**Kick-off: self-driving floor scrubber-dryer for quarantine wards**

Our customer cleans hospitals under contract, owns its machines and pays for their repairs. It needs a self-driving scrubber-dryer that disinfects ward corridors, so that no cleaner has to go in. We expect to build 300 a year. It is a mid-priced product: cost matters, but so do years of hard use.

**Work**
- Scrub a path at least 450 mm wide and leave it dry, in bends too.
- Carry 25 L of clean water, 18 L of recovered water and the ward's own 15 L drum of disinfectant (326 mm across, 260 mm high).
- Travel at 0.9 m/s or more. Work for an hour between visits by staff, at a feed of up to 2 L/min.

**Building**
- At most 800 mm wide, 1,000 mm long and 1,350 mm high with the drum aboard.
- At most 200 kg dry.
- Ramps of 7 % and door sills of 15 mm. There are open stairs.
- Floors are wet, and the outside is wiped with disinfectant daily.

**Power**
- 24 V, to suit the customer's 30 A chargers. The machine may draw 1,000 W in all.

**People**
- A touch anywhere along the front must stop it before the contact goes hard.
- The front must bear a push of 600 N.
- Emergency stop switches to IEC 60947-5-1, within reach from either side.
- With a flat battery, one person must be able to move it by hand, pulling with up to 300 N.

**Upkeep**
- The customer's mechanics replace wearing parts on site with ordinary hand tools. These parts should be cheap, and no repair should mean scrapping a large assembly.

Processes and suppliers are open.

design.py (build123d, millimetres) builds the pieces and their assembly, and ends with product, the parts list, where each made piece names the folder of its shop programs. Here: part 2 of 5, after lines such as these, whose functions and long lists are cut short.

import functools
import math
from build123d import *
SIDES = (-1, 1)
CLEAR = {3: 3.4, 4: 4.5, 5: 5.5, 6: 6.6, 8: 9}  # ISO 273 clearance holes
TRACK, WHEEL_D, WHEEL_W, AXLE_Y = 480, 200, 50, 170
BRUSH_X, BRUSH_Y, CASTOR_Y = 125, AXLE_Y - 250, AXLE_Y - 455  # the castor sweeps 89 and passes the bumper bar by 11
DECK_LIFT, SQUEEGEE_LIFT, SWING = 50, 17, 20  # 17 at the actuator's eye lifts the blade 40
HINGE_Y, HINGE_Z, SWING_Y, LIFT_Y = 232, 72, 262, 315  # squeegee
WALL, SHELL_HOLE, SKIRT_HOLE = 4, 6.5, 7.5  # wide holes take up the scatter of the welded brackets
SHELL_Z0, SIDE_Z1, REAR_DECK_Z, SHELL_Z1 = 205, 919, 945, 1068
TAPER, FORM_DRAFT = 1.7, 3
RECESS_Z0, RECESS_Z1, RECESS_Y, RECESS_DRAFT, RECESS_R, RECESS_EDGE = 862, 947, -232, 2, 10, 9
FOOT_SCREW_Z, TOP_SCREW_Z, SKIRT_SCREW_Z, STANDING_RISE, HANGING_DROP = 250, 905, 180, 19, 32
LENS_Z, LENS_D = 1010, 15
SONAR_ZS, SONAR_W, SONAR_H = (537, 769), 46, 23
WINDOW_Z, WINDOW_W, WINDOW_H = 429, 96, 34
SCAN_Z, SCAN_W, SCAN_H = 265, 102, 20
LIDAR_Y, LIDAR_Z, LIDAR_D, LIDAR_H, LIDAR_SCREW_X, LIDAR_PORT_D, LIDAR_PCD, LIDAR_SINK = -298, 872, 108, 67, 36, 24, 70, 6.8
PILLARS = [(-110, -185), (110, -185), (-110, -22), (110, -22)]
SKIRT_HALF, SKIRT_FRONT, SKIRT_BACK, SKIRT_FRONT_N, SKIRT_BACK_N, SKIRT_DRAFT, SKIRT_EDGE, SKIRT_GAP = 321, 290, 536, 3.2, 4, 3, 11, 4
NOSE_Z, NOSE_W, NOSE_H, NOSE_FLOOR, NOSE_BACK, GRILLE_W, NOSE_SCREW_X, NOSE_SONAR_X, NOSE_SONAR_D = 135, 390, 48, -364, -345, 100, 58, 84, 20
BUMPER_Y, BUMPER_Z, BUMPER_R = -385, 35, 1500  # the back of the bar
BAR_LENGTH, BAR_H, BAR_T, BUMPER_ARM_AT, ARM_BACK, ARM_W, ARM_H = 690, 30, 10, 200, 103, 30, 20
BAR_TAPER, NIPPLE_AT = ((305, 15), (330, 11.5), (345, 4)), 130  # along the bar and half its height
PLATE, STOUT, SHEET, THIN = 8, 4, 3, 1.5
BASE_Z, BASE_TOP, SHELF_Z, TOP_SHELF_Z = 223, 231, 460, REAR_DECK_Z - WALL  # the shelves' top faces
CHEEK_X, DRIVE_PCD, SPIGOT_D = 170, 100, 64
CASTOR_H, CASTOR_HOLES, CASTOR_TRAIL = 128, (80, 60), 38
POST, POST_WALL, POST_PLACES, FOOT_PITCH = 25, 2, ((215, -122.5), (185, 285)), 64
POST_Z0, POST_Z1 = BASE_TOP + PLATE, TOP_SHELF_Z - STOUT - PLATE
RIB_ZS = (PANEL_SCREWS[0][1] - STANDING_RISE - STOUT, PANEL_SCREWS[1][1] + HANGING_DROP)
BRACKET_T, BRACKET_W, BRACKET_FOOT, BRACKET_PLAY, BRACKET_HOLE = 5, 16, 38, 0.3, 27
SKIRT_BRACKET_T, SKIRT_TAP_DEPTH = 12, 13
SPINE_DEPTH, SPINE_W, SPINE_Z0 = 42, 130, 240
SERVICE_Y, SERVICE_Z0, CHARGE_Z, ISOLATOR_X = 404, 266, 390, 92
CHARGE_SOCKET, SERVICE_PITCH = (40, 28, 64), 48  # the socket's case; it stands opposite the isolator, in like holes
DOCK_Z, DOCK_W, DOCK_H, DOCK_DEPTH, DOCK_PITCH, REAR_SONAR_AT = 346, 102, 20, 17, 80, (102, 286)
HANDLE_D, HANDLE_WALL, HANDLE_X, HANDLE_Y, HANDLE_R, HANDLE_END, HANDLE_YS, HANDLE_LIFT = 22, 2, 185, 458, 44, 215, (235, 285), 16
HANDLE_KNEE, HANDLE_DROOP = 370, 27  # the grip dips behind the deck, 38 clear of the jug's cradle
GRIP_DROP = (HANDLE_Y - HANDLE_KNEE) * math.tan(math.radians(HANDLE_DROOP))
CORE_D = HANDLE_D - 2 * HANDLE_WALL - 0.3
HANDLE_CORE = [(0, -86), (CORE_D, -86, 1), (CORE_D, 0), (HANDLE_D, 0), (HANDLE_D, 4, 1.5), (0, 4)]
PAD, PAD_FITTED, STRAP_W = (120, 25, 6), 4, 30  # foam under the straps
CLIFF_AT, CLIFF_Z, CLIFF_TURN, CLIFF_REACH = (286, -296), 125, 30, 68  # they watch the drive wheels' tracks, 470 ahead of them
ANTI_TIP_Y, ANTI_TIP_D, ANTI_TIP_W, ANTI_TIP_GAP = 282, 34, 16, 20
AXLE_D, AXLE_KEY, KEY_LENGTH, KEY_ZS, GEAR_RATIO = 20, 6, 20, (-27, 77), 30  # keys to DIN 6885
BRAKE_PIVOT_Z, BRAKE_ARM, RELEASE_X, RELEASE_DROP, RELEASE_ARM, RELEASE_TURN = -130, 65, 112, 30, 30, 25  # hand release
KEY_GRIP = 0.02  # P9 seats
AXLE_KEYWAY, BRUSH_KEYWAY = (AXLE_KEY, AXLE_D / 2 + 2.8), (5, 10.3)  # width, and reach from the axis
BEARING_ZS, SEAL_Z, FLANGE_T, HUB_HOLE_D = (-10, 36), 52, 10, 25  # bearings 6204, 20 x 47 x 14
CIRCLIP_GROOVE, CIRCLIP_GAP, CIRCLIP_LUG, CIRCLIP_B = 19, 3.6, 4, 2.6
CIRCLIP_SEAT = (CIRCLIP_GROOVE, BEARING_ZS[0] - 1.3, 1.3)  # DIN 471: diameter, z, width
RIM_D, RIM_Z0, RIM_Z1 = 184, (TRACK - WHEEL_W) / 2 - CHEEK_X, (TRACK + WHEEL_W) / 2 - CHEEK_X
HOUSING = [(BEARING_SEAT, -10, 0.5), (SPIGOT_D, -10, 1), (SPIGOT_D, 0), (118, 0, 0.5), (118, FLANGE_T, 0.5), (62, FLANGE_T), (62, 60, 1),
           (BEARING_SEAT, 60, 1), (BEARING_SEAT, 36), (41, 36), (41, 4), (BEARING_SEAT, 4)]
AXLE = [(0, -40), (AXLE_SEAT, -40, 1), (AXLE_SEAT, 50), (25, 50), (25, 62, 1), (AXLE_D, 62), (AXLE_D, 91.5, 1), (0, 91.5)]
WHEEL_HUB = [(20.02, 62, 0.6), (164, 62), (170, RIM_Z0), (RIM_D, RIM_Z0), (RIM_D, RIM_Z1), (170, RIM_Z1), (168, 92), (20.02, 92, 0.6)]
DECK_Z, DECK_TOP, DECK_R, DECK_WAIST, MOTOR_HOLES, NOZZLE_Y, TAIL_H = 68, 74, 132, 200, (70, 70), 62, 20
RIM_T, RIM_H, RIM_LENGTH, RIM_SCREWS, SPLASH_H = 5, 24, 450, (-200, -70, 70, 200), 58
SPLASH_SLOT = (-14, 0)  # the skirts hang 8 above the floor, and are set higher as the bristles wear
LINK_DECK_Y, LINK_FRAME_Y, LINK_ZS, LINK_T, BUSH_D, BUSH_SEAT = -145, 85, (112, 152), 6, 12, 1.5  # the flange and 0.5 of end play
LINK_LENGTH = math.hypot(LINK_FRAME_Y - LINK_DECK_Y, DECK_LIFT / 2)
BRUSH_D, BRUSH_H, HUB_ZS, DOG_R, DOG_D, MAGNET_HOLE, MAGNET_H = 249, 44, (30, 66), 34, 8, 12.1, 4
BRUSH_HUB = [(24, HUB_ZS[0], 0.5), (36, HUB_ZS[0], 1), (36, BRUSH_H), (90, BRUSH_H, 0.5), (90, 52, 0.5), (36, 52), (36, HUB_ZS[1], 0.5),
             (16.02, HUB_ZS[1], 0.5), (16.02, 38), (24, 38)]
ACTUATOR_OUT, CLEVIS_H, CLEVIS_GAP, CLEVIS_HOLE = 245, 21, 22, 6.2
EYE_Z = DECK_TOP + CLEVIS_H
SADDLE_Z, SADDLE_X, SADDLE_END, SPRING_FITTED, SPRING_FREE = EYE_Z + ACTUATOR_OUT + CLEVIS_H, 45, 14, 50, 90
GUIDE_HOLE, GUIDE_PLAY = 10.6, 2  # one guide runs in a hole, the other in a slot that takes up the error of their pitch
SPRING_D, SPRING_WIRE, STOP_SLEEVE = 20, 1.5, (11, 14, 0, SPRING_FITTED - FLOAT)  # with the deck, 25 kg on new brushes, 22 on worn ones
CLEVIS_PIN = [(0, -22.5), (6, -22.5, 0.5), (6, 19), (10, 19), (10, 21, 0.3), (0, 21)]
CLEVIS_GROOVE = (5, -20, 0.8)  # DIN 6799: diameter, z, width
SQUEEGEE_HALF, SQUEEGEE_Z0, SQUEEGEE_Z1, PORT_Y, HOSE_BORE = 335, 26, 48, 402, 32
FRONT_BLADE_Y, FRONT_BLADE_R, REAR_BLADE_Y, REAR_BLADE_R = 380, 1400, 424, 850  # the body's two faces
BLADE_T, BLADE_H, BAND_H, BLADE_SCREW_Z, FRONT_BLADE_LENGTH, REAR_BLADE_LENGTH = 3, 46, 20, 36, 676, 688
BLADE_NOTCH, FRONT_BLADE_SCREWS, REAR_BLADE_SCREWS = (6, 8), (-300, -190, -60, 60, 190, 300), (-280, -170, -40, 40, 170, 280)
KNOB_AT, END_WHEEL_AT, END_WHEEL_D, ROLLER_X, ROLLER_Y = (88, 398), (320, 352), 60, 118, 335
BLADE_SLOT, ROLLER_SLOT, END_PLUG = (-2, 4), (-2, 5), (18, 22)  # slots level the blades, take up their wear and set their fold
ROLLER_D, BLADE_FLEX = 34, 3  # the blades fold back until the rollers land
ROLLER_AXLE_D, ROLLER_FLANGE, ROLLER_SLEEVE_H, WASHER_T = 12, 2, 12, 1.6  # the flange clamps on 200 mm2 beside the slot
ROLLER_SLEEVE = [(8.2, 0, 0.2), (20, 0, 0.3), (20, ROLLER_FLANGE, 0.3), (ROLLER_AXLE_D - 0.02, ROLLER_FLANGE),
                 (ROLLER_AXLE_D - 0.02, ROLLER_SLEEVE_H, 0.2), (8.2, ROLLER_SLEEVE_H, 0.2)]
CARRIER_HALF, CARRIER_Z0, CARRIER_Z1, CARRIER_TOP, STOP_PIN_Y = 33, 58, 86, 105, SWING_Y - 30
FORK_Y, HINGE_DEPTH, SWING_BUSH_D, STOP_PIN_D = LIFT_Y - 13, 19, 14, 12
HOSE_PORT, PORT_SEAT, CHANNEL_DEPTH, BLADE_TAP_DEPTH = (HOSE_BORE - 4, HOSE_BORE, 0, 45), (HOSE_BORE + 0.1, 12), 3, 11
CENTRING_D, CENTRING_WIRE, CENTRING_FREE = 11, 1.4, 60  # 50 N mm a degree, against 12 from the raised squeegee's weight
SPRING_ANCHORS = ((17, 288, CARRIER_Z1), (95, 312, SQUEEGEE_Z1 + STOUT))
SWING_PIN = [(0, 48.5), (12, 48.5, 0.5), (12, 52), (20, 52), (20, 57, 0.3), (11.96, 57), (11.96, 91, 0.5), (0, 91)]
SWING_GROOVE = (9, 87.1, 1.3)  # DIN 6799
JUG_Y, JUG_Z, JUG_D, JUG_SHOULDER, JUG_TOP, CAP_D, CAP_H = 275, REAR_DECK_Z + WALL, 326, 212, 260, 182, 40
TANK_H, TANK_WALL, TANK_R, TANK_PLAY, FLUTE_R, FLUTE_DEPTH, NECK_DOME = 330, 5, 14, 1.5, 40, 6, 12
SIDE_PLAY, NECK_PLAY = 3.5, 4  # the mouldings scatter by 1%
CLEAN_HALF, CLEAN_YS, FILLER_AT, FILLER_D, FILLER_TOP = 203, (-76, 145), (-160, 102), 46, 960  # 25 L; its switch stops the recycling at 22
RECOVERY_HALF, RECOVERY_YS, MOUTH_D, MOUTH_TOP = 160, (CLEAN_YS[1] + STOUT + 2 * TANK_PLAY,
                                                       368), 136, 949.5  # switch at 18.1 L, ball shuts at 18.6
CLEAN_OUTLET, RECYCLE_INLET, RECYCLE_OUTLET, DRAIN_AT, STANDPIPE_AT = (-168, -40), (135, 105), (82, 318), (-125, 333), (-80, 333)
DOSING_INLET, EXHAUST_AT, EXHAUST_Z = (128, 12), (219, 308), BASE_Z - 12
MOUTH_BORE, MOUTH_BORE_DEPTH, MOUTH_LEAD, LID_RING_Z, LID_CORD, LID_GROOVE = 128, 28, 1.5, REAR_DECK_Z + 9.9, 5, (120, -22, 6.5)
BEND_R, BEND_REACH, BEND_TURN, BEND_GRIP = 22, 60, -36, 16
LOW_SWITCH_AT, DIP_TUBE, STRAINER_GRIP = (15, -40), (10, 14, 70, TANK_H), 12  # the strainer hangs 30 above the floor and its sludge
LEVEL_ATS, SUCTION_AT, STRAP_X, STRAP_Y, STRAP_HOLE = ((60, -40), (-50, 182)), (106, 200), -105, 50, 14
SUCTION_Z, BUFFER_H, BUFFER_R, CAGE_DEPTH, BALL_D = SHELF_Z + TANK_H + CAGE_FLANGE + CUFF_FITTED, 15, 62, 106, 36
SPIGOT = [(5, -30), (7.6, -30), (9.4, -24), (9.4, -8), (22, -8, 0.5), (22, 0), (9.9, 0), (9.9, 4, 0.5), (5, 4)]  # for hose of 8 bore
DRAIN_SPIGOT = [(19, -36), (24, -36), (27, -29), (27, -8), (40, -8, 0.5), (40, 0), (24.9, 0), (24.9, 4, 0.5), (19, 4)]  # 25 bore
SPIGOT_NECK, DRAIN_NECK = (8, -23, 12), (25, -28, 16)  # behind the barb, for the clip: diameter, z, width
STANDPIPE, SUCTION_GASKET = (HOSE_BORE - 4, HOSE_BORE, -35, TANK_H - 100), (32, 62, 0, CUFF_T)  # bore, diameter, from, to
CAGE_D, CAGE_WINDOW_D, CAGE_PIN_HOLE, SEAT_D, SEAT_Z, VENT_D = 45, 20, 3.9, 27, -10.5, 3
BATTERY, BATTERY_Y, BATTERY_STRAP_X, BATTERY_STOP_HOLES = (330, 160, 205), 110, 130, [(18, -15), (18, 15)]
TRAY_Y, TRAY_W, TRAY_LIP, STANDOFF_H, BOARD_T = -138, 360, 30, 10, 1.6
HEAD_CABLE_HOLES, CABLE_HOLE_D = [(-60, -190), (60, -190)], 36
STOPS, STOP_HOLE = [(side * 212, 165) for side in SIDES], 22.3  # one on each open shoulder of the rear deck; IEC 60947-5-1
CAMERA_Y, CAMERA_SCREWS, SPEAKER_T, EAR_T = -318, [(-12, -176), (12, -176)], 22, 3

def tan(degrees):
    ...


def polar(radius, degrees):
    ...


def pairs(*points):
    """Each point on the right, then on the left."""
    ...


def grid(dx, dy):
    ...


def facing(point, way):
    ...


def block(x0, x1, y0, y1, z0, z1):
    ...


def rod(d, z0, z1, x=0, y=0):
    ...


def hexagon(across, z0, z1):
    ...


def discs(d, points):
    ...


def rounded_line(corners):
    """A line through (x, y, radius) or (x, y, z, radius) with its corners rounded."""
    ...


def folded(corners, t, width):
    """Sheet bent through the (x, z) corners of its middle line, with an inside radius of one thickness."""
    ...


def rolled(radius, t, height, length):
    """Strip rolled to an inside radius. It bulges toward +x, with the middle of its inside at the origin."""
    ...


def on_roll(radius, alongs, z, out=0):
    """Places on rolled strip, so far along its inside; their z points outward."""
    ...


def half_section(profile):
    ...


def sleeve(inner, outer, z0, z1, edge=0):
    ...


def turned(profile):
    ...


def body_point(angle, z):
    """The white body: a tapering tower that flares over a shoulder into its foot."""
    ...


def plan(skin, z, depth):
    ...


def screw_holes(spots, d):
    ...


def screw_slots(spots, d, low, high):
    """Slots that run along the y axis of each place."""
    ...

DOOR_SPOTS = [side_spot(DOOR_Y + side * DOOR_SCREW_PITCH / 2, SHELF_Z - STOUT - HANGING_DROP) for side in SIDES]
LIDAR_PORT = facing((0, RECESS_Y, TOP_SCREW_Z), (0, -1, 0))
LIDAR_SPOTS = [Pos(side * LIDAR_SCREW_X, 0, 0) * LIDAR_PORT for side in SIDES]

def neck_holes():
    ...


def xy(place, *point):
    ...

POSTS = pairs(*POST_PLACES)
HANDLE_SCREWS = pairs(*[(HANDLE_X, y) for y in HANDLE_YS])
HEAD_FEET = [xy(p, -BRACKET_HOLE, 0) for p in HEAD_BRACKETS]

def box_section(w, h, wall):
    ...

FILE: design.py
def shell_bracket(rise):
    """An angle whose foot lies on z = 0 and whose tapped flange leans with the shell, rise above or below."""
    way = math.copysign(1, rise)
    x, foot = lambda z: -BRACKET_T / 2 - (z - rise) * tan(TAPER), way * BRACKET_T / 2
    with BuildPart() as bracket:
        add(folded([(-BRACKET_FOOT, foot), (x(foot), foot), (x(rise + 10 * way), rise + 10 * way)], BRACKET_T, BRACKET_W))
        add(screw_holes([facing((0, 0, rise - (WALL + BRACKET_PLAY) * tan(TAPER)), (1, 0, tan(TAPER)))], 5), mode=Mode.SUBTRACT)
    return bracket.part


def make_standing_bracket():
    return shell_bracket(STANDING_RISE)


def make_hanging_bracket():
    return shell_bracket(-HANGING_DROP)


def make_head_bracket():
    with BuildPart() as bracket:
        add(shell_bracket(STANDING_RISE))
        add(rod(CLEAR[4], 0, BRACKET_T, -BRACKET_HOLE), mode=Mode.SUBTRACT)
    return bracket.part


SKIRT_TAP = facing((0, 0, SKIRT_SCREW_Z - BASE_Z - (WALL + BRACKET_PLAY) * tan(SKIRT_DRAFT)), (1, 0, tan(SKIRT_DRAFT)))


def make_skirt_bracket():
    drop = SKIRT_TAP.position.Z
    with BuildPart() as bracket:
        with BuildSketch(Plane.XZ) as outline:
            Polygon((-34, 0), (-50, 0), (-50, drop - 10), *[(-dz * tan(SKIRT_DRAFT), drop + dz) for dz in (-10, 10)], (-34, drop + 10),
                    align=None)
            fillet([v for v in outline.vertices() if v.X < -10 and v.Y < -10], 8)
        extrude(amount=SKIRT_BRACKET_T / 2, both=True)
        add(SKIRT_TAP * rod(6, -SKIRT_TAP_DEPTH, 1), mode=Mode.SUBTRACT)
    return bracket.part


def make_cliff_bracket():
    with BuildPart() as bracket:
        add(folded([(22, SHEET / 2), (-CLIFF_REACH, SHEET / 2), (-CLIFF_REACH, BASE_Z - CLIFF_Z)], SHEET, 20))
        add([rod(CLEAR[3], 0, SHEET, *p) for p in grid(28, 0)], mode=Mode.SUBTRACT)
    return bracket.part


def make_post():
    with BuildPart() as post:
        extrude(box_section(POST, POST, POST_WALL), POST_Z1 - POST_Z0)
    return post.part


def make_foot_plate():
    with BuildPart() as foot:
        with BuildSketch():
            RectangleRounded(34, FOOT_PITCH + 26, 4)
            add(discs(CLEAR[8], [(0, 0), *grid(0, FOOT_PITCH)]), mode=Mode.SUBTRACT)
        extrude(amount=PLATE)
    return foot.part


def make_nut_plate():
    with BuildPart() as plate:
        with BuildSketch():
            RectangleRounded(POST, POST, 2 * POST_WALL)
            Circle(4, mode=Mode.SUBTRACT)
        extrude(amount=PLATE)
    return plate.part


def front_rib(z):
    spine_y = body_point(0, z).Y + SPINE_DEPTH
    with BuildPart() as rib:
        with BuildSketch():
            add(plan(body_point, z + STOUT, 12))
            with Locations((0, POST_PLACES[0][1] - POST / 2)):
                Rectangle(700, 400, align=(Align.CENTER, Align.MAX), mode=Mode.INTERSECT)
            with Locations((0, spine_y + 200)):
                RectangleRounded(TRAY_W + 20, 400, 120, mode=Mode.SUBTRACT)
        extrude(amount=STOUT)
    return rib.part


def make_lower_rib():
    return front_rib(RIB_ZS[0])


def make_upper_rib():
    return front_rib(RIB_ZS[1])


def make_sensor_spine():
    up = lambda z: (z - SPINE_Z0) / math.cos(math.radians(TAPER))
    with BuildPart() as spine:
        with BuildSketch():
            RectangleRounded(SPINE_W, RIB_ZS[1] + 12 - SPINE_Z0, 4, align=(Align.CENTER, Align.MIN))
            for z, pitch in ((SCAN_Z, 80), (WINDOW_Z, 80), *[(z, 36) for z in SONAR_ZS]):
                with Locations((0, up(z))):
                    RectangleRounded(24, 18, 4, mode=Mode.SUBTRACT)
                add(discs(CLEAR[3], pairs((pitch / 2, up(z)))), mode=Mode.SUBTRACT)
            with Locations((0, up(655))):  # hand hole
                RectangleRounded(100, 170, 15, mode=Mode.SUBTRACT)
        extrude(amount=SHEET)
    return spine.part


def make_tank_shelf():
    (front_x, front_y), (rear_x, _) = POST_PLACES
    half = [(front_x + POST / 2, front_y), (front_x + POST / 2, 170), (rear_x + POST / 2, 250), (rear_x + POST / 2, 320), (125, 388),
            (125, 420)]
    with BuildPart() as shelf:
        add(Rot(0, 0, 90) * folded([(-200, -STOUT / 2), (SERVICE_Y - STOUT / 2, -STOUT / 2), (SERVICE_Y - STOUT / 2, SERVICE_Z0 - SHELF_Z)],
                                   STOUT, 600))
        with BuildSketch():
            Polygon(*half, *[(-x, y) for x, y in half[::-1]], align=None)
            with Locations(*[(front_x + 18, p.position.Y) for p in DOOR_SPOTS]):  # ears for the filter door's brackets
                RectangleRounded(50, 30, 4)
            with Locations(*pairs(*[(x + 1, y) for x, y in POST_PLACES])):
                Rectangle(POST + 2, POST + 0.6, mode=Mode.SUBTRACT)
            add(discs(48, [CLEAN_OUTLET]), mode=Mode.SUBTRACT)
            SlotCenterPoint((Vector(STANDPIPE_AT) + DRAIN_AT) / 2, DRAIN_AT, 48, mode=Mode.SUBTRACT)
            add(discs(4, TANK_SCREWS + [xy(p) for p in unit_screws("Fuse box")]), mode=Mode.SUBTRACT)
        extrude(amount=-200, mode=Mode.INTERSECT)
        with BuildSketch(Plane.XZ.shift_origin((0, 0, -SHELF_Z)).offset(-SERVICE_Y)):  # charging block and socket, isolator, rear sensors
            with Locations((0, CHARGE_Z)):
                RectangleRounded(50, 26, 5)
            with Locations((0, DOCK_Z)):
                RectangleRounded(24, 16, 4)
            with Locations((0, SERVICE_Z0)):  # suction hose
                RectangleRounded(150, 120, 20)
            add(discs(4, pairs((36, CHARGE_Z))) + discs(25, pairs((ISOLATOR_X, CHARGE_Z)))
                + discs(CLEAR[4], pairs(*[(ISOLATOR_X, CHARGE_Z + dz) for _, dz in grid(0, SERVICE_PITCH)])))
            add(discs(CLEAR[3], pairs((DOCK_PITCH / 2, DOCK_Z))) + discs(NOSE_SONAR_D + 0.2, pairs(REAR_SONAR_AT)))
        extrude(amount=STOUT, mode=Mode.SUBTRACT)
    return shelf.part


def make_top_shelf():
    flange_y = RECESS_Y + WALL + 0.1 + STOUT / 2
    with BuildPart() as shelf:
        add(Rot(0, 0, 90) * folded([(500, -STOUT / 2), (flange_y, -STOUT / 2), (flange_y, -56)], STOUT, 600))
        with BuildSketch():
            add(plan(body_point, TOP_SHELF_Z, 14))
            with Locations(*pairs((280, RECESS_Y - 78))):
                Rectangle(400, 200, mode=Mode.SUBTRACT)
            with Locations((0, -70)):  # cables to the head
                RectangleRounded(170, 110, 15, mode=Mode.SUBTRACT)
            add(neck_holes() + discs(36, STOPS)
                + discs(CABLE_HOLE_D, [*HEAD_CABLE_HOLES, DOSING_INLET]), mode=Mode.SUBTRACT)
            add(discs(CLEAR[8], POSTS + HANDLE_SCREWS[:2]) + discs(CLEAR[5], PILLARS) + discs(CLEAR[4], TRAY_SCREWS), mode=Mode.SUBTRACT)
            add(discs(4, HEAD_FEET + CAMERA_SCREWS + DOSING_SCREWS + BUFFERS), mode=Mode.SUBTRACT)
        extrude(amount=-100, mode=Mode.INTERSECT)
        with Locations((0, WALL, -TOP_SHELF_Z)):
            add(screw_holes(LIDAR_SPOTS, CLEAR[5]) + screw_holes([LIDAR_PORT], LIDAR_PORT_D), mode=Mode.SUBTRACT)
    return shelf.part


def make_lidar_bracket():
    back = RECESS_Y - LIDAR_Y - 0.1 - SHEET / 2
    with BuildPart() as bracket:
        add(Rot(0, 0, 90) * folded([(-60, -SHEET / 2), (back, -SHEET / 2), (back, TOP_SCREW_Z - LIDAR_Z + 20)], SHEET, LIDAR_D))
        with BuildSketch():
            Circle(LIDAR_D / 2 - 4)
            Rectangle(LIDAR_D - 8, 100, align=(Align.CENTER, Align.MIN))
        extrude(amount=100, both=True, mode=Mode.INTERSECT)
        with Locations(Plane.YX.offset(SHEET)), Locations(*[p[::-1] for p in LIDAR_HOLES]):
            CounterSinkHole(CLEAR[3] / 2, LIDAR_SINK / 2, SHEET, 90)
        with Locations((0, -LIDAR_Y, -LIDAR_Z)):
            add(screw_holes(LIDAR_SPOTS, CLEAR[5]) + screw_holes([LIDAR_PORT], LIDAR_PORT_D), mode=Mode.SUBTRACT)
    return bracket.part


LIDAR_HOLES = [polar(LIDAR_PCD / 2, a) for a in (30, 150, 270)]


def make_camera_bracket():
    face, lens = CAMERA_Y + SHEET / 2, LENS_Z - TOP_SHELF_Z
    with BuildPart() as bracket:
        add(Rot(0, 0, 90) * folded([(-165, SHEET / 2), (-200, SHEET / 2), (face, 40), (face, lens + 20)], SHEET, 44))
        add([rod(CLEAR[4], 0, SHEET, *p) for p in CAMERA_SCREWS], mode=Mode.SUBTRACT)
        with BuildSketch(Plane.XZ):
            add(discs(CLEAR[3], pairs((14, lens))) + discs(17, [(0, lens)]))
        extrude(amount=400, mode=Mode.SUBTRACT)
    return bracket.part


def handle_path():
    leg = [(HANDLE_END, 0, 0), (HANDLE_KNEE, 0, HANDLE_R), (HANDLE_Y, -GRIP_DROP, HANDLE_R)]
    return Wire(rounded_line([(side * HANDLE_X, *corner) for side in SIDES for corner in leg[::-side]]))


def make_handle():
    path = handle_path()
    with BuildPart() as handle:
        with BuildSketch(Plane(path @ 0, z_dir=path % 0)):
            Circle(HANDLE_D / 2)
            Circle(HANDLE_D / 2 - HANDLE_WALL, mode=Mode.SUBTRACT)
        sweep(path=path)
        add([rod(CLEAR[8], -HANDLE_D, HANDLE_D, *p) for p in HANDLE_SCREWS], mode=Mode.SUBTRACT)
    return handle.part


def make_tube_saddle():
    with BuildPart() as saddle:
        revolve(half_section(sleeve(8.5, 25, 0, HANDLE_LIFT - 5)), Axis.Z)
        add(facing((0, 0, HANDLE_LIFT), (0, 1, 0)) * rod(HANDLE_D, -20, 20), mode=Mode.SUBTRACT)
    return saddle.part


CORE_HOLES = [facing((0, CORE_D / 2, HANDLE_END - y), (0, 1, 0)) for y in HANDLE_YS]


def make_handle_core():
    """It shuts the tube's end, and the screws clamp through it."""
    with BuildPart() as core:
        revolve(half_section(HANDLE_CORE), Axis.Z)
        add([p * rod(CLEAR[8], -HANDLE_D, 1) for p in CORE_HOLES], mode=Mode.SUBTRACT)
    return core.part


def strap(span, height, screw):
    """A hat-shaped band that its two screws draw down on the foam over what it spans."""
    x = span / 2 + TANK_PLAY + THIN / 2
    half = [(x, height + PAD_FITTED + THIN / 2), (x, THIN / 2), (span / 2 + STRAP_HOLE + 8, THIN / 2)]
    with BuildPart() as band:
        add(folded([(-x, z) for x, z in half[::-1]] + half, THIN, STRAP_W))
        add([rod(CLEAR[screw], 0, THIN, *p) for p in grid(span + 2 * STRAP_HOLE, 0)], mode=Mode.SUBTRACT)
    return band.part


def make_battery_strap():
    return strap(*BATTERY[1:], 5)


def make_long_strap():
    return strap(RECOVERY_YS[1] - CLEAN_YS[0], TANK_H, 4)


def make_cross_strap():
    return strap(2 * CLEAN_HALF, TANK_H + THIN, 4)


def make_strap_pad():
    with BuildPart() as pad:
        Box(*PAD, align=(Align.CENTER, Align.CENTER, Align.MAX))
    return pad.part


def make_battery_stop():
    with BuildPart() as stop:
        add(folded([(28, SHEET / 2), (SHEET / 2, SHEET / 2), (SHEET / 2, 25)], SHEET, 50))
        add([rod(CLEAR[5], 0, SHEET, *p) for p in BATTERY_STOP_HOLES], mode=Mode.SUBTRACT)
    return stop.part


# ---------------------------------------------------------------- wheel drives and castor
DRIVE_HOLES = [polar(DRIVE_PCD / 2, a) for a in (45, 135, 225, 315)]
DRIVES = [Plane((side * CHEEK_X, AXLE_Y, WHEEL_D / 2), (0, 0, 1), (side, 0, 0)).location for side in SIDES]
KEY_SEATS = [Plane((AXLE_D / 2 - 3.5, 0, z), (0, 0, 1), (1, 0, 0)).location for z in KEY_ZS]
CASTOR = Pos(0, CASTOR_Y, CASTOR_H)
ANTI_TIPS = [facing((side * CHEEK_X, ANTI_TIP_Y, ANTI_TIP_GAP + ANTI_TIP_D / 2), (side, 0, 0)) for side in SIDES]
BRAKE_LEVERS = [Pos(side * (CHEEK_X + BRAKE_PIVOT_Z), AXLE_Y, WHEEL_D / 2) for side in SIDES]
GRIP_Z = REAR_DECK_Z + HANDLE_LIFT - GRIP_DROP
RELEASE = Pos(RELEASE_X, HANDLE_Y, GRIP_Z)
RELEASE_SCREWS = [facing((0, 5, side * 16.5), (0, 1, 0)) for side in SIDES]


def make_key(width, length=KEY_LENGTH):
    with BuildPart() as key:
        with BuildSketch():
            SlotOverall(length, width)
        extrude(amount=width)
    return key.part


def keyway(width, reach, z0, z1):
    return block(0, reach, -width / 2, width / 2, z0, z1)


def make_bearing_housing():
    with BuildPart() as housing:
        revolve(half_section(HOUSING), Axis.Z)
        with Locations(*DRIVE_HOLES):
            Hole(CLEAR[8] / 2)
    return housing.part


def make_axle():
    with BuildPart() as axle:
        add(grooved(AXLE, *CIRCLIP_SEAT))
        add([seat * make_key(AXLE_KEY - KEY_GRIP) for seat in KEY_SEATS] + [rod(8, AXLE[-1][1] - 18, AXLE[-1][1])], mode=Mode.SUBTRACT)
    return axle.part


def make_wheel_hub():
    with BuildPart() as hub:
        revolve(half_section(WHEEL_HUB), Axis.Z)
        add(keyway(*AXLE_KEYWAY, RIM_Z0, RIM_Z1), mode=Mode.SUBTRACT)
        with Locations(*HUB_HOLES):
            Hole(HUB_HOLE_D / 2)
    return hub.part


HUB_HOLES = [polar(56, a) for a in range(0, 360, 45)]


def make_tread():
    with BuildPart() as tread:
        with BuildSketch(Plane.XZ) as section:
            Polygon((RIM_D / 2, RIM_Z0), (WHEEL_D / 2 - 1, RIM_Z0), (WHEEL_D / 2, (RIM_Z0 + RIM_Z1) / 2), (WHEEL_D / 2 - 1, RIM_Z1),
                    (RIM_D / 2, RIM_Z1), align=None)
            fillet(section.vertices().group_by(Axis.X)[1], 3)
        revolve()
    return tread.part


def make_gearbox():
    with BuildPart() as case:
        revolve(half_section([(13, -66), (80, -66, 1), (80, -18), (120, -18, 1), (120, -8), (SPIGOT_D + 0.1, -8), (SPIGOT_D + 0.1, -13),
                              (40.1, -13), (40.1, -42), (64, -42), (64, -62), (13, -62)]), Axis.Z)
        add([rod(8, -18, -8, *p) for p in DRIVE_HOLES], mode=Mode.SUBTRACT)
    return case.part


def make_gearbox_output():
    with BuildPart() as carrier:
        revolve(half_section([(0, -54), (62, -54), (62, -42.1), (40, -42.1), (40, -13.5), (20.02, -13.5, 0.5), (20.02, -41), (0, -41)]),
                Axis.Z)
        add(keyway(*AXLE_KEYWAY, -41, -13), mode=Mode.SUBTRACT)
    return carrier.part


def make_drive_stator():
    with BuildPart() as stator:
        revolve(half_section([(8.1, -116), (78, -116, 2), (78, -66), (12.1, -66), (12.1, -72), (41, -72), (41, -110), (8.1, -110)]), Axis.Z)
        add(facing((0, 0, -82), (1, 0, 0)) * rod(14, 30, 46))
    return stator.part


def make_drive_rotor():
    """Sun gear, magnets, brake disc and encoder disc on one shaft."""
    return turned([(0, -154), (30, -154), (30, -152), (8, -152), (8, -122), (40, -122), (40, -117), (8, -117), (8, -109.9), (40, -109.9),
                   (40, -72.1), (12, -72.1), (12, -54.5), (0, -54.5)])


def make_drive_brake():
    with BuildPart() as brake:
        revolve(half_section([(14, -145), (56, -145, 1), (56, -116), (42, -116), (42, -122.2), (14, -122.2)]), Axis.Z)
        add([facing((0, 0, BRAKE_PIVOT_Z), (side, 0, 0)) * rod(5.1, 21.9, 30) for side in SIDES], mode=Mode.SUBTRACT)
    return brake.part


def make_brake_lever():
    """Drawn toward the motor's tail, this yoke lifts the armature off the disc; the brake's springs return it."""
    with BuildPart() as yoke:
        with BuildSketch(Plane.YZ):
            Circle(32.5)
            Rectangle(BRAKE_ARM + 7, 12, align=(Align.MAX, Align.CENTER))
            Circle(29.5, mode=Mode.SUBTRACT)
            with Locations((5, 0)):
                Rectangle(40, 80, align=(Align.MIN, Align.CENTER), mode=Mode.SUBTRACT)
            add(discs(2.5, [(-BRAKE_ARM, 0)]), mode=Mode.SUBTRACT)
        extrude(amount=4, both=True)
        add([rod(5, 22, 31), rod(5, -31, -22)])
    return yoke.part


def make_release_body():
    eye = -RELEASE_DROP - RELEASE_ARM
    with BuildPart() as body:
        add([block(-8, 8, -15, -0.5, -25, 21), block(-8, 22, -8, 8, eye - 7, -21.5), Plane.YZ * rod(10, 22, 36, 0, eye)])
        add([block(-9, 12, -4.1, 4.1, eye - 8, -23.5), Plane.YZ * rod(HANDLE_D, -9, 9), Plane.YZ * rod(5.5, 0, 36, 0, eye)]
            + [p * rod(4, -16, 0) for p in RELEASE_SCREWS], mode=Mode.SUBTRACT)
        add(Plane.XZ * rod(5, -8, 8, 0, -RELEASE_DROP))
    return body.part


def make_release_cap():
    with BuildPart() as cap:
        with BuildSketch(Plane.YZ):
            Rectangle(10, 42)
            RectangleRounded(30, 25, 6)
            with Locations((0.5, 0)):
                Rectangle(40, 60, align=(Align.MAX, Align.CENTER), mode=Mode.SUBTRACT)
            Circle(HANDLE_D / 2, mode=Mode.SUBTRACT)
        extrude(amount=8, both=True)
        add([p * rod(CLEAR[4], -6, 0) for p in RELEASE_SCREWS], mode=Mode.SUBTRACT)
    return cap.part


def make_release_lever():
    with BuildPart() as lever:
        with BuildSketch(Plane.XZ):
            SlotCenterPoint((0, -RELEASE_ARM / 2), (0, 0), 12)
            SlotCenterPoint((-55, -RELEASE_ARM - 8), (0, -RELEASE_ARM), 9)
            Circle(2.55, mode=Mode.SUBTRACT)
        extrude(amount=4, both=True)
    return lever.part


def make_anti_tip_wheel():
    return turned(roller(ANTI_TIP_D, ANTI_TIP_W))


def make_drive_encoder():
    with BuildPart() as encoder:
        revolve(half_section([(0, -160), (44, -160, 1), (44, -145), (9, -145), (9, -150), (34, -150), (34, -156), (0, -156)]), Axis.Z)
        add(facing((0, 0, -153), (1, 0, 0)) * rod(10, 19, 28))
    return encoder.part


def make_circlip():
    inner, across = CIRCLIP_GROOVE / 2, (CIRCLIP_GAP + CIRCLIP_LUG) / 2
    with BuildPart() as clip:
        with BuildSketch() as flat:
            with Locations((0, 0.2 * CIRCLIP_B)):
                Circle(inner + 0.8 * CIRCLIP_B)
            with Locations(*pairs((across, -0.6 * inner))):
                Rectangle(CIRCLIP_LUG, inner + CIRCLIP_LUG, align=(Align.CENTER, Align.MAX))
            Circle(inner + CIRCLIP_LUG, mode=Mode.INTERSECT)
            Circle(inner, mode=Mode.SUBTRACT)
            Rectangle(CIRCLIP_GAP, inner + 2 * CIRCLIP_LUG, align=(Align.CENTER, Align.MAX), mode=Mode.SUBTRACT)
            fillet(flat.vertices(), 0.15 * CIRCLIP_B)
            with Locations(*pairs((across, -math.sqrt((inner + CIRCLIP_LUG - 2) ** 2 - across ** 2)))):
                Circle(1, mode=Mode.SUBTRACT)  # for the pliers
        extrude(amount=1.2)
    return clip.part


def make_shaft_seal():
    return turned([(44, 0), (47, 0), (47, 7), (27, 7), (25, 3), (25, 2), (29, 2), (29, 5.5), (44, 5.5)])


def make_castor_plate():
    with BuildPart() as plate:
        with BuildSketch():
            RectangleRounded(100, 85, 7.5)
            add(discs(CLEAR[8], grid(*CASTOR_HOLES)), mode=Mode.SUBTRACT)
        extrude(amount=-3)
        revolve(half_section([(0, -19), (18, -19, 2), (18, -15.6), (12, -15.6), (12, -7.9), (59, -7.9), (46, -3), (0, -3)]), Axis.Z)
    return plate.part


CASTOR_AXLE = facing((0, CASTOR_TRAIL, 50 - CASTOR_H), (1, 0, 0))


def make_castor_fork():
    with BuildPart() as fork:
        with BuildSketch(Plane.YZ) as side:
            Polygon((-32, -13), (-32, -23), (CASTOR_TRAIL - 6, 37 - CASTOR_H), (CASTOR_TRAIL + 16, 37 - CASTOR_H), (32, -13), align=None)
            fillet(side.vertices().group_by(Axis.Y)[0], 10)
        extrude(amount=24.5, both=True)
        add(block(-22, 22, -50, 70, -CASTOR_H, -15.5), mode=Mode.SUBTRACT)
        add([rod(64, -13, -8), CASTOR_AXLE * rod(10, -30, 30), CASTOR_AXLE * hexagon(16, 24.5, 31), CASTOR_AXLE * hexagon(16, -31, -24.5)])
        add(rod(12.2, -16, 0), mode=Mode.SUBTRACT)
    return fork.part


def make_castor_wheel():
    half = [(100, 16, 4), (76, 16), (66, 6), (22, 6), (22, 21.8), (10.2, 21.8)]
    return turned([(d, -z, *edge) for d, z, *edge in half[::-1]] + half)


# ---------------------------------------------------------------- brush deck and the two lifts
BRUSHES = [Pos(side * BRUSH_X, BRUSH_Y, 0) for side in SIDES]
RIMS = [Location((side * (BRUSH_X + DECK_R - RIM_T), BRUSH_Y, DECK_Z - RIM_H), 90 - side * 90) for side in SIDES]
LINK_PIVOTS = [facing((side * CHEEK_X, y, z + rise), (side, 0, 0)) for y, rise in ((LINK_FRAME_Y, DECK_LIFT / 2), (LINK_DECK_Y, 0))
               for z in LINK_ZS for side in SIDES]
LINKS = [Plane((side * (CHEEK_X + BUSH_SEAT), LINK_DECK_Y, z), (0, LINK_FRAME_Y - LINK_DECK_Y, DECK_LIFT / 2), (side, 0, 0)).location
         for z in LINK_ZS for side in SIDES]
ACTUATORS = [Location((0, y, EYE_Z + ACTUATOR_OUT), turn) for y, turn in ((BRUSH_Y, 0), (LIFT_Y, 180))]
CLEVISES = [facing((0, y, z), (1, 0, 0)) for y in (BRUSH_Y, LIFT_Y) for z in (EYE_Z + ACTUATOR_OUT, EYE_Z)]
CLEVIS_LUGS = [Plane((side * (CLEVIS_GAP + PLATE) / 2 - up * PLATE / 2, y, z), (0, 1, 0), (up, 0, 0)).location
               for y, z, up in ((BRUSH_Y, SADDLE_Z - CLEVIS_H, 1), (LIFT_Y, SADDLE_Z - CLEVIS_H, 1), (BRUSH_Y, EYE_Z, -1))
               for side in SIDES]
GUIDES = pairs((SADDLE_X, BRUSH_Y), (SADDLE_X, LIFT_Y))
BRUSH_KEY = Plane((5, 0, 53), (0, 0, 1), (1, 0, 0)).location
DOGS, MAGNETS = ([polar(DOG_R, a + turn) for a in (0, 120, 240)] for turn in (0, 60))

def make_deck_plate():
    with BuildPart() as deck:
        with BuildSketch() as outline:
            add(discs(2 * DECK_R, pairs((BRUSH_X, 0))))
            Rectangle(2 * BRUSH_X, DECK_WAIST)
            fillet([v for v in outline.vertices() if abs(v.X) < BRUSH_X], 30)
            add(discs(40.3, pairs((BRUSH_X, 0))) + discs(6, pairs((BRUSH_X, NOZZLE_Y))), mode=Mode.SUBTRACT)
            add(discs(6, pairs(*[(BRUSH_X + x, y) for x, y in grid(*MOTOR_HOLES)])), mode=Mode.SUBTRACT)
        extrude(amount=DECK_TOP - DECK_Z)
    return deck.part


def make_deck_lug():
    with BuildPart() as piece:
        with BuildSketch() as outline:
            Rectangle(30, LINK_ZS[1] + 15 - DECK_TOP, align=(Align.CENTER, Align.MIN))
            fillet(outline.vertices().group_by(Axis.Y)[-1], 10)
            add(discs(8, [(0, z - DECK_TOP) for z in LINK_ZS]), mode=Mode.SUBTRACT)
        extrude(amount=PLATE)
    return piece.part


def tapers(radius, taper, z):
    """The four corners that rolled strip loses where it narrows about z through (along, half height)."""
    (a, high), (b, middle), (c, low) = taper
    line = [(1.2 * (a - b), high + 0.2 * (high - middle)), (0, middle), (1.1 * (c - b), low - 0.1 * (middle - low))]
    corners = line + [(line[-1][0], line[0][1])]
    return [place * Solid.extrude(Face(Wire.make_polygon([(end * x, edge * y, 0) for x, y in corners])), (0, 0, 20))
            for end, place in zip(SIDES, on_roll(radius, (-b, b), z, -5)) for edge in SIDES]


def pierced_roll(radius, t, height, length, hole, alongs, z, notches=(), slot=None, taper=()):
    places = on_roll(radius, alongs, z, t / 2)
    with BuildPart() as strip:
        add(rolled(radius, t, height, length))
        add((screw_slots(places, hole, *slot) if slot else screw_holes(places, hole))
            + [p * block(-BLADE_NOTCH[0] / 2, BLADE_NOTCH[0] / 2, -1, BLADE_NOTCH[1], -5, 5) for p in on_roll(radius, notches, 0)],
            mode=Mode.SUBTRACT)
        if taper:
            add(tapers(radius, taper, height / 2), mode=Mode.SUBTRACT)
    return strip.part


def layer(radius, base, length, alongs):
    """The length and the holes of a strip on one radius, given those on the base radius."""
    return dict(radius=radius, length=length * radius / base, alongs=[a * radius / base for a in alongs])


BUMPER_BAR = dict(radius=BUMPER_R, length=BAR_LENGTH, alongs=[NIPPLE_AT], t=BAR_T, height=BAR_H, hole=5, z=BAR_H / 2, taper=BAR_TAPER)
DECK_RIM = dict(radius=DECK_R - RIM_T, length=RIM_LENGTH, alongs=RIM_SCREWS, t=RIM_T, height=RIM_H, hole=5, z=RIM_H / 2)
SPLASH_SKIRT = dict(layer(DECK_R, DECK_R - RIM_T, RIM_LENGTH, RIM_SCREWS), t=BLADE_T, height=SPLASH_H, hole=CLEAR[5],
                    z=SPLASH_H - BAND_H / 2, slot=SPLASH_SLOT)
SPLASH_BAND = dict(layer(DECK_R + BLADE_T, DECK_R - RIM_T, RIM_LENGTH, RIM_SCREWS), t=THIN, height=BAND_H, hole=CLEAR[6], z=BAND_H / 2)
FRONT_BLADE = dict(layer(FRONT_BLADE_R - BLADE_T, FRONT_BLADE_R, FRONT_BLADE_LENGTH, FRONT_BLADE_SCREWS), t=BLADE_T, height=BLADE_H,
                   hole=CLEAR[5], z=BLADE_SCREW_Z, notches=range(-280, 281, 70), slot=BLADE_SLOT)
FRONT_BAND = dict(layer(FRONT_BLADE_R - BLADE_T - THIN, FRONT_BLADE_R, FRONT_BLADE_LENGTH, FRONT_BLADE_SCREWS), t=THIN, height=BAND_H,
                  hole=CLEAR[5], z=BAND_H / 2)
REAR_BLADE = dict(layer(REAR_BLADE_R, REAR_BLADE_R, REAR_BLADE_LENGTH, REAR_BLADE_SCREWS), t=BLADE_T, height=BLADE_H, hole=CLEAR[5],
                  z=BLADE_SCREW_Z, slot=BLADE_SLOT)
REAR_BAND = dict(layer(REAR_BLADE_R + BLADE_T, REAR_BLADE_R, REAR_BLADE_LENGTH, REAR_BLADE_SCREWS), t=THIN, height=BAND_H, hole=CLEAR[5],
                 z=BAND_H / 2)


def make_deck_rim():
    return pierced_roll(**DECK_RIM)


def make_splash_skirt():
    return pierced_roll(**SPLASH_SKIRT)


def make_splash_band():
    return pierced_roll(**SPLASH_BAND)


def make_link():
    with BuildPart() as link:
        with BuildSketch():
            SlotCenterPoint((LINK_LENGTH / 2, 0), (LINK_LENGTH, 0), 26)
            add(discs(BUSH_D, [(0, 0), (LINK_LENGTH, 0)]), mode=Mode.SUBTRACT)
        extrude(amount=LINK_T)
    return link.part


def make_bush(bore, length):
    """A flanged polymer bush to ISO 3547; its flange lies below z = 0."""
    return turned([(bore + 0.05, -1), (bore + 8, -1), (bore + 8, 0), (bore + 2, 0), (bore + 2, length - 1, 0.3), (bore + 0.05, length - 1)])


def make_brush_motor():
    z = DECK_TOP
    with BuildPart() as motor:
        with BuildSketch(Plane.XY.offset(z)):
            RectangleRounded(86, 86, 8)
            add(discs(CLEAR[6], grid(*MOTOR_HOLES)), mode=Mode.SUBTRACT)
        extrude(amount=8)
        revolve(half_section([(0, z - 4), (40, z - 4, 0.5), (40, z), (80, z), (80, z + 62, 1), (76, z + 62), (76, z + 170), (80, z + 170),
                              (80, z + 190, 4), (0, z + 190)]), Axis.Z)
        add(rod(14, z + 190, z + 198))
        add(rod(20.1, z - 4, z + 30), mode=Mode.SUBTRACT)
    return motor.part


def make_brush_shaft():
    with BuildPart() as shaft:
        revolve(half_section([(6, 38.5), (16, 38.5, 0.5), (16, 66), (20, 66), (20, DECK_TOP + 29.9), (0, DECK_TOP + 29.9), (0, 55),
                              (6, 55)]), Axis.Z)
        add(BRUSH_KEY * make_key(5 - KEY_GRIP), mode=Mode.SUBTRACT)
    return shaft.part


def make_brush_hub():
    with BuildPart() as hub:
        revolve(half_section(BRUSH_HUB), Axis.Z)
        add(keyway(*BRUSH_KEYWAY, *HUB_ZS), mode=Mode.SUBTRACT)
        add([rod(DOG_D, BRUSH_H, 52, *p) for p in DOGS] + [rod(MAGNET_HOLE, BRUSH_H, BRUSH_H + MAGNET_H, *p) for p in MAGNETS],
            mode=Mode.SUBTRACT)
    return hub.part


def make_brush():
    with BuildPart() as brush:
        revolve(half_section([(36.3, 28), (244, 28), (244, 38), (160, BRUSH_H), (146, BRUSH_H), (140, 34), (108, 34), (102, BRUSH_H - 2),
                              (36.3, BRUSH_H - 2)]), Axis.Z)
        add([rod(10, 28, 34, *polar(NOZZLE_Y, a)) for a in range(0, 360, 60)] + [rod(DOG_D + 0.6, 34, BRUSH_H, *p) for p in DOGS],
            mode=Mode.SUBTRACT)
        with BuildSketch():  # rows of tufts
            with PolarLocations(BRUSH_D / 2 - 22.2, 36):
                Rectangle(44, 9)
        extrude(amount=28)
    return brush.part


def make_brush_plate():
    with BuildPart() as plate:
        revolve(half_section(sleeve(36.3, 96, BRUSH_H - 2, BRUSH_H)), Axis.Z)
        add([rod(DOG_D + 0.6, 0, BRUSH_H, *p) for p in DOGS], mode=Mode.SUBTRACT)
    return plate.part


def make_hose_tail(thread, hose):
    with BuildPart() as tail:
        add([rod(thread, -thread, 0), hexagon(hose + 4, 0, 4), rod(hose, 4, TAIL_H)])
        Hole((thread - 2.5) / 2)
    return tail.part


def make_actuator():
    with BuildPart() as case:
        with BuildSketch(Plane.XY.offset(-14)):
            SlotCenterPoint((0, 19), (0, 38), 44)
        extrude(amount=-30)
        add([block(-10, 10, -10, 10, -14, 0), Plane.YZ * rod(20, -10, 10), rod(33, -144, -44), rod(36, -158, -144),
             rod(34, -102, -44, 0, 38), rod(10, -14, -4, 0, 36)])
        add([Plane.YZ * rod(6.1, -10, 10), rod(20.2, -158, -43)], mode=Mode.SUBTRACT)
    return case.part


def make_actuator_rod():
    with BuildPart() as ram:
        revolve(half_section([(0, -10), (20, -10, 2), (20, 131), (0, 131)]), Axis.Z)
        add(Plane.YZ * rod(6.1, -11, 11), mode=Mode.SUBTRACT)
    return ram.part


def grooved(profile, d, z, width):
    with BuildPart() as pin:
        revolve(half_section(profile), Axis.Z)
        revolve(half_section(sleeve(d, d + 10, z, z + width)), Axis.Z, mode=Mode.SUBTRACT)
    return pin.part


def make_clevis_pin():
    return grooved(CLEVIS_PIN, *CLEVIS_GROOVE)


def make_saddle():
    with BuildPart() as saddle:
        with BuildSketch():
            SlotOverall(2 * (SADDLE_X + SADDLE_END), 34)  # the squeegee's saddle passes the driver's hood by 4
            add(discs(GUIDE_HOLE, [(-SADDLE_X, 0)]), mode=Mode.SUBTRACT)
            with Locations((SADDLE_X, 0)):
                SlotCenterToCenter(2 * GUIDE_PLAY, GUIDE_HOLE, mode=Mode.SUBTRACT)
        extrude(amount=PLATE)
    return saddle.part


def make_load_spring():
    return turned(sleeve(SPRING_D - 2 * SPRING_WIRE, SPRING_D, 0, SPRING_FITTED))


def make_stop_sleeve():
    return turned(sleeve(*STOP_SLEEVE))


# ---------------------------------------------------------------- squeegee
HINGES = [facing((side * CARRIER_HALF, HINGE_Y, HINGE_Z), (side, 0, 0)) for side in SIDES]
ROLLERS = [Plane((side * ROLLER_X, ROLLER_Y, ROLLER_D / 2 + BLADE_FLEX), (0, side, 0), (side, 0, 0)).location for side in SIDES]
END_WHEELS = [Pos(*p, SQUEEGEE_Z1) for p in pairs(END_WHEEL_AT)]
FRONT_FACE, REAR_FACE = Location((0, FRONT_BLADE_Y, 0), 90), Location((0, REAR_BLADE_Y, 0), 90)
BLADE_SPOTS = [FRONT_FACE * p * Rot(180, 0, 0) for p in on_roll(FRONT_BLADE_R, FRONT_BLADE_SCREWS, BLADE_SCREW_Z)] + [REAR_FACE * p
    for p in on_roll(REAR_BLADE_R, REAR_BLADE_SCREWS, BLADE_SCREW_Z)]
SPRING_ENDS = [[Vector(side * x, y, z + 14) for x, y, z in SPRING_ANCHORS] for side in SIDES]
CENTRING_LENGTH = round((SPRING_ENDS[0][1] - SPRING_ENDS[0][0]).length - 9)


def squeegee_outline(inset=0, half=SQUEEGEE_HALF):
    with BuildSketch() as outline:
        add(discs(2 * (REAR_BLADE_R - inset), [(0, REAR_BLADE_Y - REAR_BLADE_R)]))
        add(discs(2 * (FRONT_BLADE_R + inset), [(0, FRONT_BLADE_Y - FRONT_BLADE_R)]), mode=Mode.SUBTRACT)
        Rectangle(2 * half, 1000, mode=Mode.INTERSECT)
    return outline.sketch


def suction_channel():
    with BuildSketch() as channel:
        add(squeegee_outline(5, 250))
        fillet(channel.vertices(), 6)
    return channel.sketch


def make_squeegee_body():
    with BuildPart() as body:
        extrude(Pos(0, 0, SQUEEGEE_Z0) * squeegee_outline(), SQUEEGEE_Z1 - SQUEEGEE_Z0)
        extrude(Pos(0, 0, SQUEEGEE_Z0) * suction_channel(), CHANNEL_DEPTH, mode=Mode.SUBTRACT)
        add([rod(HOSE_PORT[0], 0, SQUEEGEE_Z1, 0, PORT_Y), rod(PORT_SEAT[0], SQUEEGEE_Z1 - PORT_SEAT[1], SQUEEGEE_Z1, 0, PORT_Y)],
            mode=Mode.SUBTRACT)
        add([rod(8, 0, SQUEEGEE_Z1, *p) for p in pairs(KNOB_AT, END_WHEEL_AT)] + [p * rod(5, -BLADE_TAP_DEPTH, 1) for p in BLADE_SPOTS],
            mode=Mode.SUBTRACT)
    return body.part


def make_front_blade():
    return pierced_roll(**FRONT_BLADE)


def make_front_band():
    return pierced_roll(**FRONT_BAND)


def make_rear_blade():
    return pierced_roll(**REAR_BLADE)


def make_rear_band():
    return pierced_roll(**REAR_BAND)


def make_hose_port():
    return turned(sleeve(*HOSE_PORT))


def make_end_plug():
    """It shuts the suction chamber between the blades' tips."""
    d, height = END_PLUG
    return turned([(0, -height), (d, -height, 1), (d, 0), (8, 0), (8, 8, 0.6), (0, 8)])


def roller(d, width=10, axle=10):
    return [(axle + 0.1, 0.2, 0.3), (d, 0.2, 2), (d, width - 0.2, 2), (axle + 0.1, width - 0.2, 0.3)]


def make_end_wheel():
    return turned(roller(END_WHEEL_D))


def make_support_roller():
    return turned(roller(ROLLER_D, axle=ROLLER_AXLE_D))


def make_roller_sleeve():
    return turned(ROLLER_SLEEVE)


def make_swing_plate():
    x, z, (knob_x, knob_y) = ROLLER_X - STOUT / 2, SQUEEGEE_Z1 + STOUT / 2, KNOB_AT
    edge = ROLLER_X - 12
    half = [(26, STOP_PIN_Y - 15), (34, SWING_Y - 9), (edge, 298), (edge, ROLLER_Y - 16), (150, ROLLER_Y - 16), (150, ROLLER_Y + 16),
            (edge, ROLLER_Y + 16), (edge, knob_y + 14), (64, knob_y + 14), (35, 360)]
    with BuildPart() as plate:
        add(folded([(-x, 8), (-x, z), (x, z), (x, 8)], STOUT, 1000))
        with BuildSketch():
            Polygon(*half, *[(-x, y) for x, y in half[::-1]], align=None)
            add(discs(12.2, [(0, SWING_Y)]) + discs(4, pairs(SPRING_ANCHORS[1][:2])), mode=Mode.SUBTRACT)
            with Locations(*pairs((knob_x, knob_y + 15))):  # the bar slides off once the knobs are loose
                SlotCenterToCenter(30, CLEAR[8], rotation=90, mode=Mode.SUBTRACT)
            reach = SWING - math.degrees(0.25 / (SWING_Y - STOP_PIN_Y))
            SlotArc(Edge.make_circle(SWING_Y - STOP_PIN_Y, Plane((0, SWING_Y, 0)), 270 - reach, 270 + reach), STOP_PIN_D + 0.6,
                    mode=Mode.SUBTRACT)
        extrude(amount=100, mode=Mode.INTERSECT)
        add(screw_slots(ROLLERS, 8.2, *ROLLER_SLOT), mode=Mode.SUBTRACT)
    return plate.part


def make_swing_pin():
    return grooved(SWING_PIN, *SWING_GROOVE)


def carrier_outline():
    half = [(CARRIER_HALF, HINGE_Y - 12), (CARRIER_HALF, SWING_Y), (CLEVIS_GAP / 2 + PLATE, LIFT_Y - 10),
            (CLEVIS_GAP / 2 + PLATE, LIFT_Y + 12)]
    with BuildSketch() as outline:
        Polygon(*half, *[(-x, y) for x, y in half[::-1]], align=None)
        fillet([v for v in outline.vertices() if abs(v.Y - half[2][1]) < 1], 10)
        with Locations((0, LIFT_Y + 20)):
            SlotCenterToCenter(56, CLEVIS_GAP, rotation=90, mode=Mode.SUBTRACT)
    return outline.sketch


def make_carrier():
    with BuildPart() as carrier:
        extrude(Pos(0, 0, CARRIER_Z0) * carrier_outline(), CARRIER_TOP - CARRIER_Z0)
        add(block(-50, 50, 0, FORK_Y, CARRIER_Z1, CARRIER_TOP), mode=Mode.SUBTRACT)
        add([rod(SWING_BUSH_D, 0, CARRIER_Z1, 0, SWING_Y), rod(STOP_PIN_D, 0, CARRIER_Z1, 0, STOP_PIN_Y)], mode=Mode.SUBTRACT)
        add([rod(4, z - 10, z, x, y) for x, y, z in pairs(SPRING_ANCHORS[0])] + [p * rod(8, -HINGE_DEPTH, 0) for p in HINGES],
            mode=Mode.SUBTRACT)
        add(CLEVISES[3] * rod(CLEVIS_HOLE, -30, 30), mode=Mode.SUBTRACT)
    return carrier.part


def make_centring_spring():
    return turned(sleeve(CENTRING_D - 2 * CENTRING_WIRE, CENTRING_D, 0, CENTRING_LENGTH))


def make_spring_anchor():
    with BuildPart() as anchor:
        add([rod(4, -7, 0), hexagon(7, 0, 3), rod(3, 3, 20), rod(6, 20, 21.5)])
    return anchor.part


def make_star_knob():
    with BuildPart() as knob:
        with BuildSketch(Plane.XY.offset(13)):
            Circle(20)
            with PolarLocations(23, 6):
                Circle(7, mode=Mode.SUBTRACT)
        extrude(amount=12)
        add([rod(18, 0, 13), rod(8, -20, 0)])
    return knob.part


# ---------------------------------------------------------------- fasteners
def make_screw(standard):
    """A socket screw by its name, such as ISO4762 M4x12."""
    kind, size = standard.split(" M")
    d, length = map(int, size.split("x"))
    tip = [(0, -length), (d, -length, 0.4)]
    if kind == "ISO4762":
        head, top, key = {3: 5.5, 4: 7, 5: 8.5, 6: 10, 8: 13}[d], d, {3: 2.5, 4: 3, 5: 4, 6: 5, 8: 6}[d]
        outline = [(d, 0), (head, 0), (head, top, 0.1 * d)]
    elif kind == "ISO7380":
        head, top, key = {4: 7.6, 5: 9.5, 6: 10.5, 8: 14}[d], 0.55 * d, {4: 2.5, 5: 3, 6: 4, 8: 5}[d]
        outline = [(d, 0), (head, 0), (head, 0.15 * top), (0.82 * head, 0.6 * top), (0.45 * head, top)]
    else:
        top, key, outline = 0, 2, [(d, -0.62 * d), (2.24 * d, 0)]
    with BuildPart() as screw:
        revolve(half_section([*tip, *outline, (0, top)]), Axis.Z)
        add(hexagon(key, top - 0.45 * d, top), mode=Mode.SUBTRACT)
    return screw.part


def make_shoulder_screw(length):  # ISO 7379, 10 on M8
    with BuildPart() as screw:
        revolve(half_section([(0, -13), (8, -13, 0.6), (8, 0), (9.98, 0), (9.98, length), (16, length), (16, length + 7, 0.6),
                              (0, length + 7)]), Axis.Z)
        add(hexagon(5, length + 3, length + 7), mode=Mode.SUBTRACT)
    return screw.part


def make_thumb_screw():  # DIN 653, M5 x 16
    return turned([(0, -16), (5, -16, 0.4), (5, 0), (20, 0, 0.4), (20, 4, 0.4), (0, 4)])


def make_hose_clip(tail, band, start, width, lock):
    """A clip on a tail whose tip is at z = 0."""
    with BuildPart() as clip:
        add([rod(band, -start - width, -start), block(0, band / 2 + lock, -lock, lock, -start - width, -start)])
        Hole(tail / 2)
    return clip.part


def make_e_clip(groove, outside, t):  # DIN 6799
    with BuildPart() as clip:
        revolve(half_section(sleeve(groove, outside, 0, t)), Axis.Z)
        add(block(0, outside, -0.41 * groove, 0.41 * groove, 0, t), mode=Mode.SUBTRACT)
    return clip.part


def make_grooved_pin(d, length):  # ISO 8740; the ridges that its three grooves raise bite into a drilled hole
    return turned([(0, 0), (d, 0, 0.6), (d, length, 0.6), (0, length)])


def make_rivet_nut():
    return turned([(5, -12), (RIVET_D, -12), (RIVET_D, -WALL - 1.2), (9, -WALL - 1.2, 0.3), (9, -WALL - 0.1, 0.3), (RIVET_D, -WALL - 0.1),
                   (RIVET_D, 0), (14, 0), (14, RIVET_FLANGE), (5, RIVET_FLANGE)])


def make_lock_nut(d):  # ISO 7040
    across, steel, top = {5: (8, 4.7, 6.2), 8: (13, 6.8, 9.2)}[d]
    with BuildPart() as nut:
        add([hexagon(across, 0, steel), Solid.make_cone(0.47 * across, 0.4 * across, top - steel, Plane.XY.offset(steel))])
        Hole(d / 2)
    return nut.part


# ---------------------------------------------------------------- tanks, suction and jug
TANK_TOP = SHELF_Z + TANK_H
LONG_STRAP = Location((STRAP_X, (CLEAN_YS[0] + RECOVERY_YS[1]) / 2, SHELF_Z), 90)
TANK_SCREWS = [(STRAP_X, CLEAN_YS[0] - STRAP_HOLE), (STRAP_X, RECOVERY_YS[1] + STRAP_HOLE), *pairs((CLEAN_HALF + STRAP_HOLE, STRAP_Y))]
TANK_STOPS = [Location((x, y, SHELF_Z), turn) * Plane.XZ.offset(play).location for x, y, turn, play in
              ((-RECOVERY_HALF, 235, -90, SIDE_PLAY), (RECOVERY_HALF, 235, 90, SIDE_PLAY), (0, CLEAN_YS[1], 180, TANK_PLAY))]
EARS = [polar(BUFFER_R, a) for a in (85, 205, 325)]
BUFFERS = [(SUCTION_AT[0] + x, SUCTION_AT[1] + y) for x, y in EARS]
CAGE_EARS = [polar(36, a) for a in (90, 210, 330)]
CAGE_SCREWS = [(SUCTION_AT[0] + x, SUCTION_AT[1] + y) for x, y in CAGE_EARS]
BLOWER_OUTLET = facing((*polar(72, 25), 23), (*polar(1, 25), 0))
CLEAN_TANK = (CLEAN_HALF, CLEAN_YS, FILLER_AT, FILLER_D, FILLER_TOP)
RECOVERY_TANK = (RECOVERY_HALF, RECOVERY_YS, (0, JUG_Y), MOUTH_D, MOUTH_TOP)
CLEAN_HOLES = [(25, CLEAN_OUTLET, 0), (10, RECYCLE_INLET, TANK_H), (10, DOSING_INLET, TANK_H), (22, LEVEL_ATS[0], TANK_H),
               (22, LOW_SWITCH_AT, TANK_H)]  # diameter, place, height
RECOVERY_HOLES = [(DIP_TUBE[1], RECYCLE_OUTLET, TANK_H), (25, DRAIN_AT, 0), (HOSE_BORE, STANDPIPE_AT, 0), (22, LEVEL_ATS[1], TANK_H),
                  (46, SUCTION_AT, TANK_H), *[(CLEAR[4], p, TANK_H) for p in CAGE_SCREWS]]
BEND_TIP = Plane((BEND_REACH, 0, BEND_R), (0, 0, 1), (1, 0, 0)).location
CAGE_PIN_Z = 6 - CAGE_DEPTH
BALL_Z = CAGE_PIN_Z + 2 + BALL_D / 2
BALL_RISE = SEAT_Z - math.sqrt(BALL_D ** 2 - SEAT_D ** 2) / 2 - BALL_Z


@functools.cache
def tank_body(half, ys, neck, neck_d, top, depth):
    """A tank as its mould shapes it, depth under the skin: the neck is still shut."""
    with BuildPart() as tank:
        add(block(depth - half, half - depth, ys[0] + depth, ys[1] - depth, depth, TANK_H - depth))
        fillet(tank.edges(), TANK_R - depth)
        for y, way in zip(ys, SIDES):  # flutes stiffen the wide walls
            add([Plane.YZ * rod(2 * (FLUTE_R + depth), -half - 1, half + 1, y + way * (FLUTE_R - FLUTE_DEPTH), TANK_H * k / 3)
                 for k in (1, 2)], mode=Mode.SUBTRACT)
        add(rod(neck_d - 2 * depth, TANK_H - depth, top - SHELF_Z + NECK_DOME - depth, *neck))
        fillet([e for e in tank.edges().filter_by(GeomType.CIRCLE) if e.is_closed and e.center().Z < TANK_H + 1], 4 + depth)
    return tank.part


def tank(sizes, holes):
    with BuildPart() as vessel:
        add(tank_body(*sizes, 0))
        split(bisect_by=Plane.XY.offset(sizes[-1] - SHELF_Z), keep=Keep.BOTTOM)
        add(tank_body(*sizes, TANK_WALL), mode=Mode.SUBTRACT)
        add([rod(d, z - 8, z + 8, *at) for d, at, z in holes], mode=Mode.SUBTRACT)
    return vessel.part


def make_clean_tank():
    return tank(CLEAN_TANK, CLEAN_HOLES)


def make_recovery_tank():
    bore = [(0, -MOUTH_BORE_DEPTH), (MOUTH_BORE, -MOUTH_BORE_DEPTH), (MOUTH_BORE, -MOUTH_LEAD / tan(30)),
            (MOUTH_BORE + 2 * MOUTH_LEAD, 0), (0, 0)]
    with BuildPart() as vessel:
        add(tank(RECOVERY_TANK, RECOVERY_HOLES))
        revolve(Pos(0, JUG_Y, MOUTH_TOP - SHELF_Z) * half_section(bore), Axis((0, JUG_Y, 0), (0, 0, 1)), mode=Mode.SUBTRACT)
    return vessel.part


def make_tank_stop():
    with BuildPart() as stop:
        with BuildSketch() as outline:
            Rectangle(60, 36, align=(Align.CENTER, Align.MIN))
            fillet(outline.vertices().group_by(Axis.Y)[-1], 8)
        extrude(amount=STOUT)
    return stop.part


def make_spigot():
    return grooved(SPIGOT, *SPIGOT_NECK)


def make_drain_spigot():
    return grooved(DRAIN_SPIGOT, *DRAIN_NECK)


def make_standpipe():
    return turned(sleeve(*STANDPIPE))
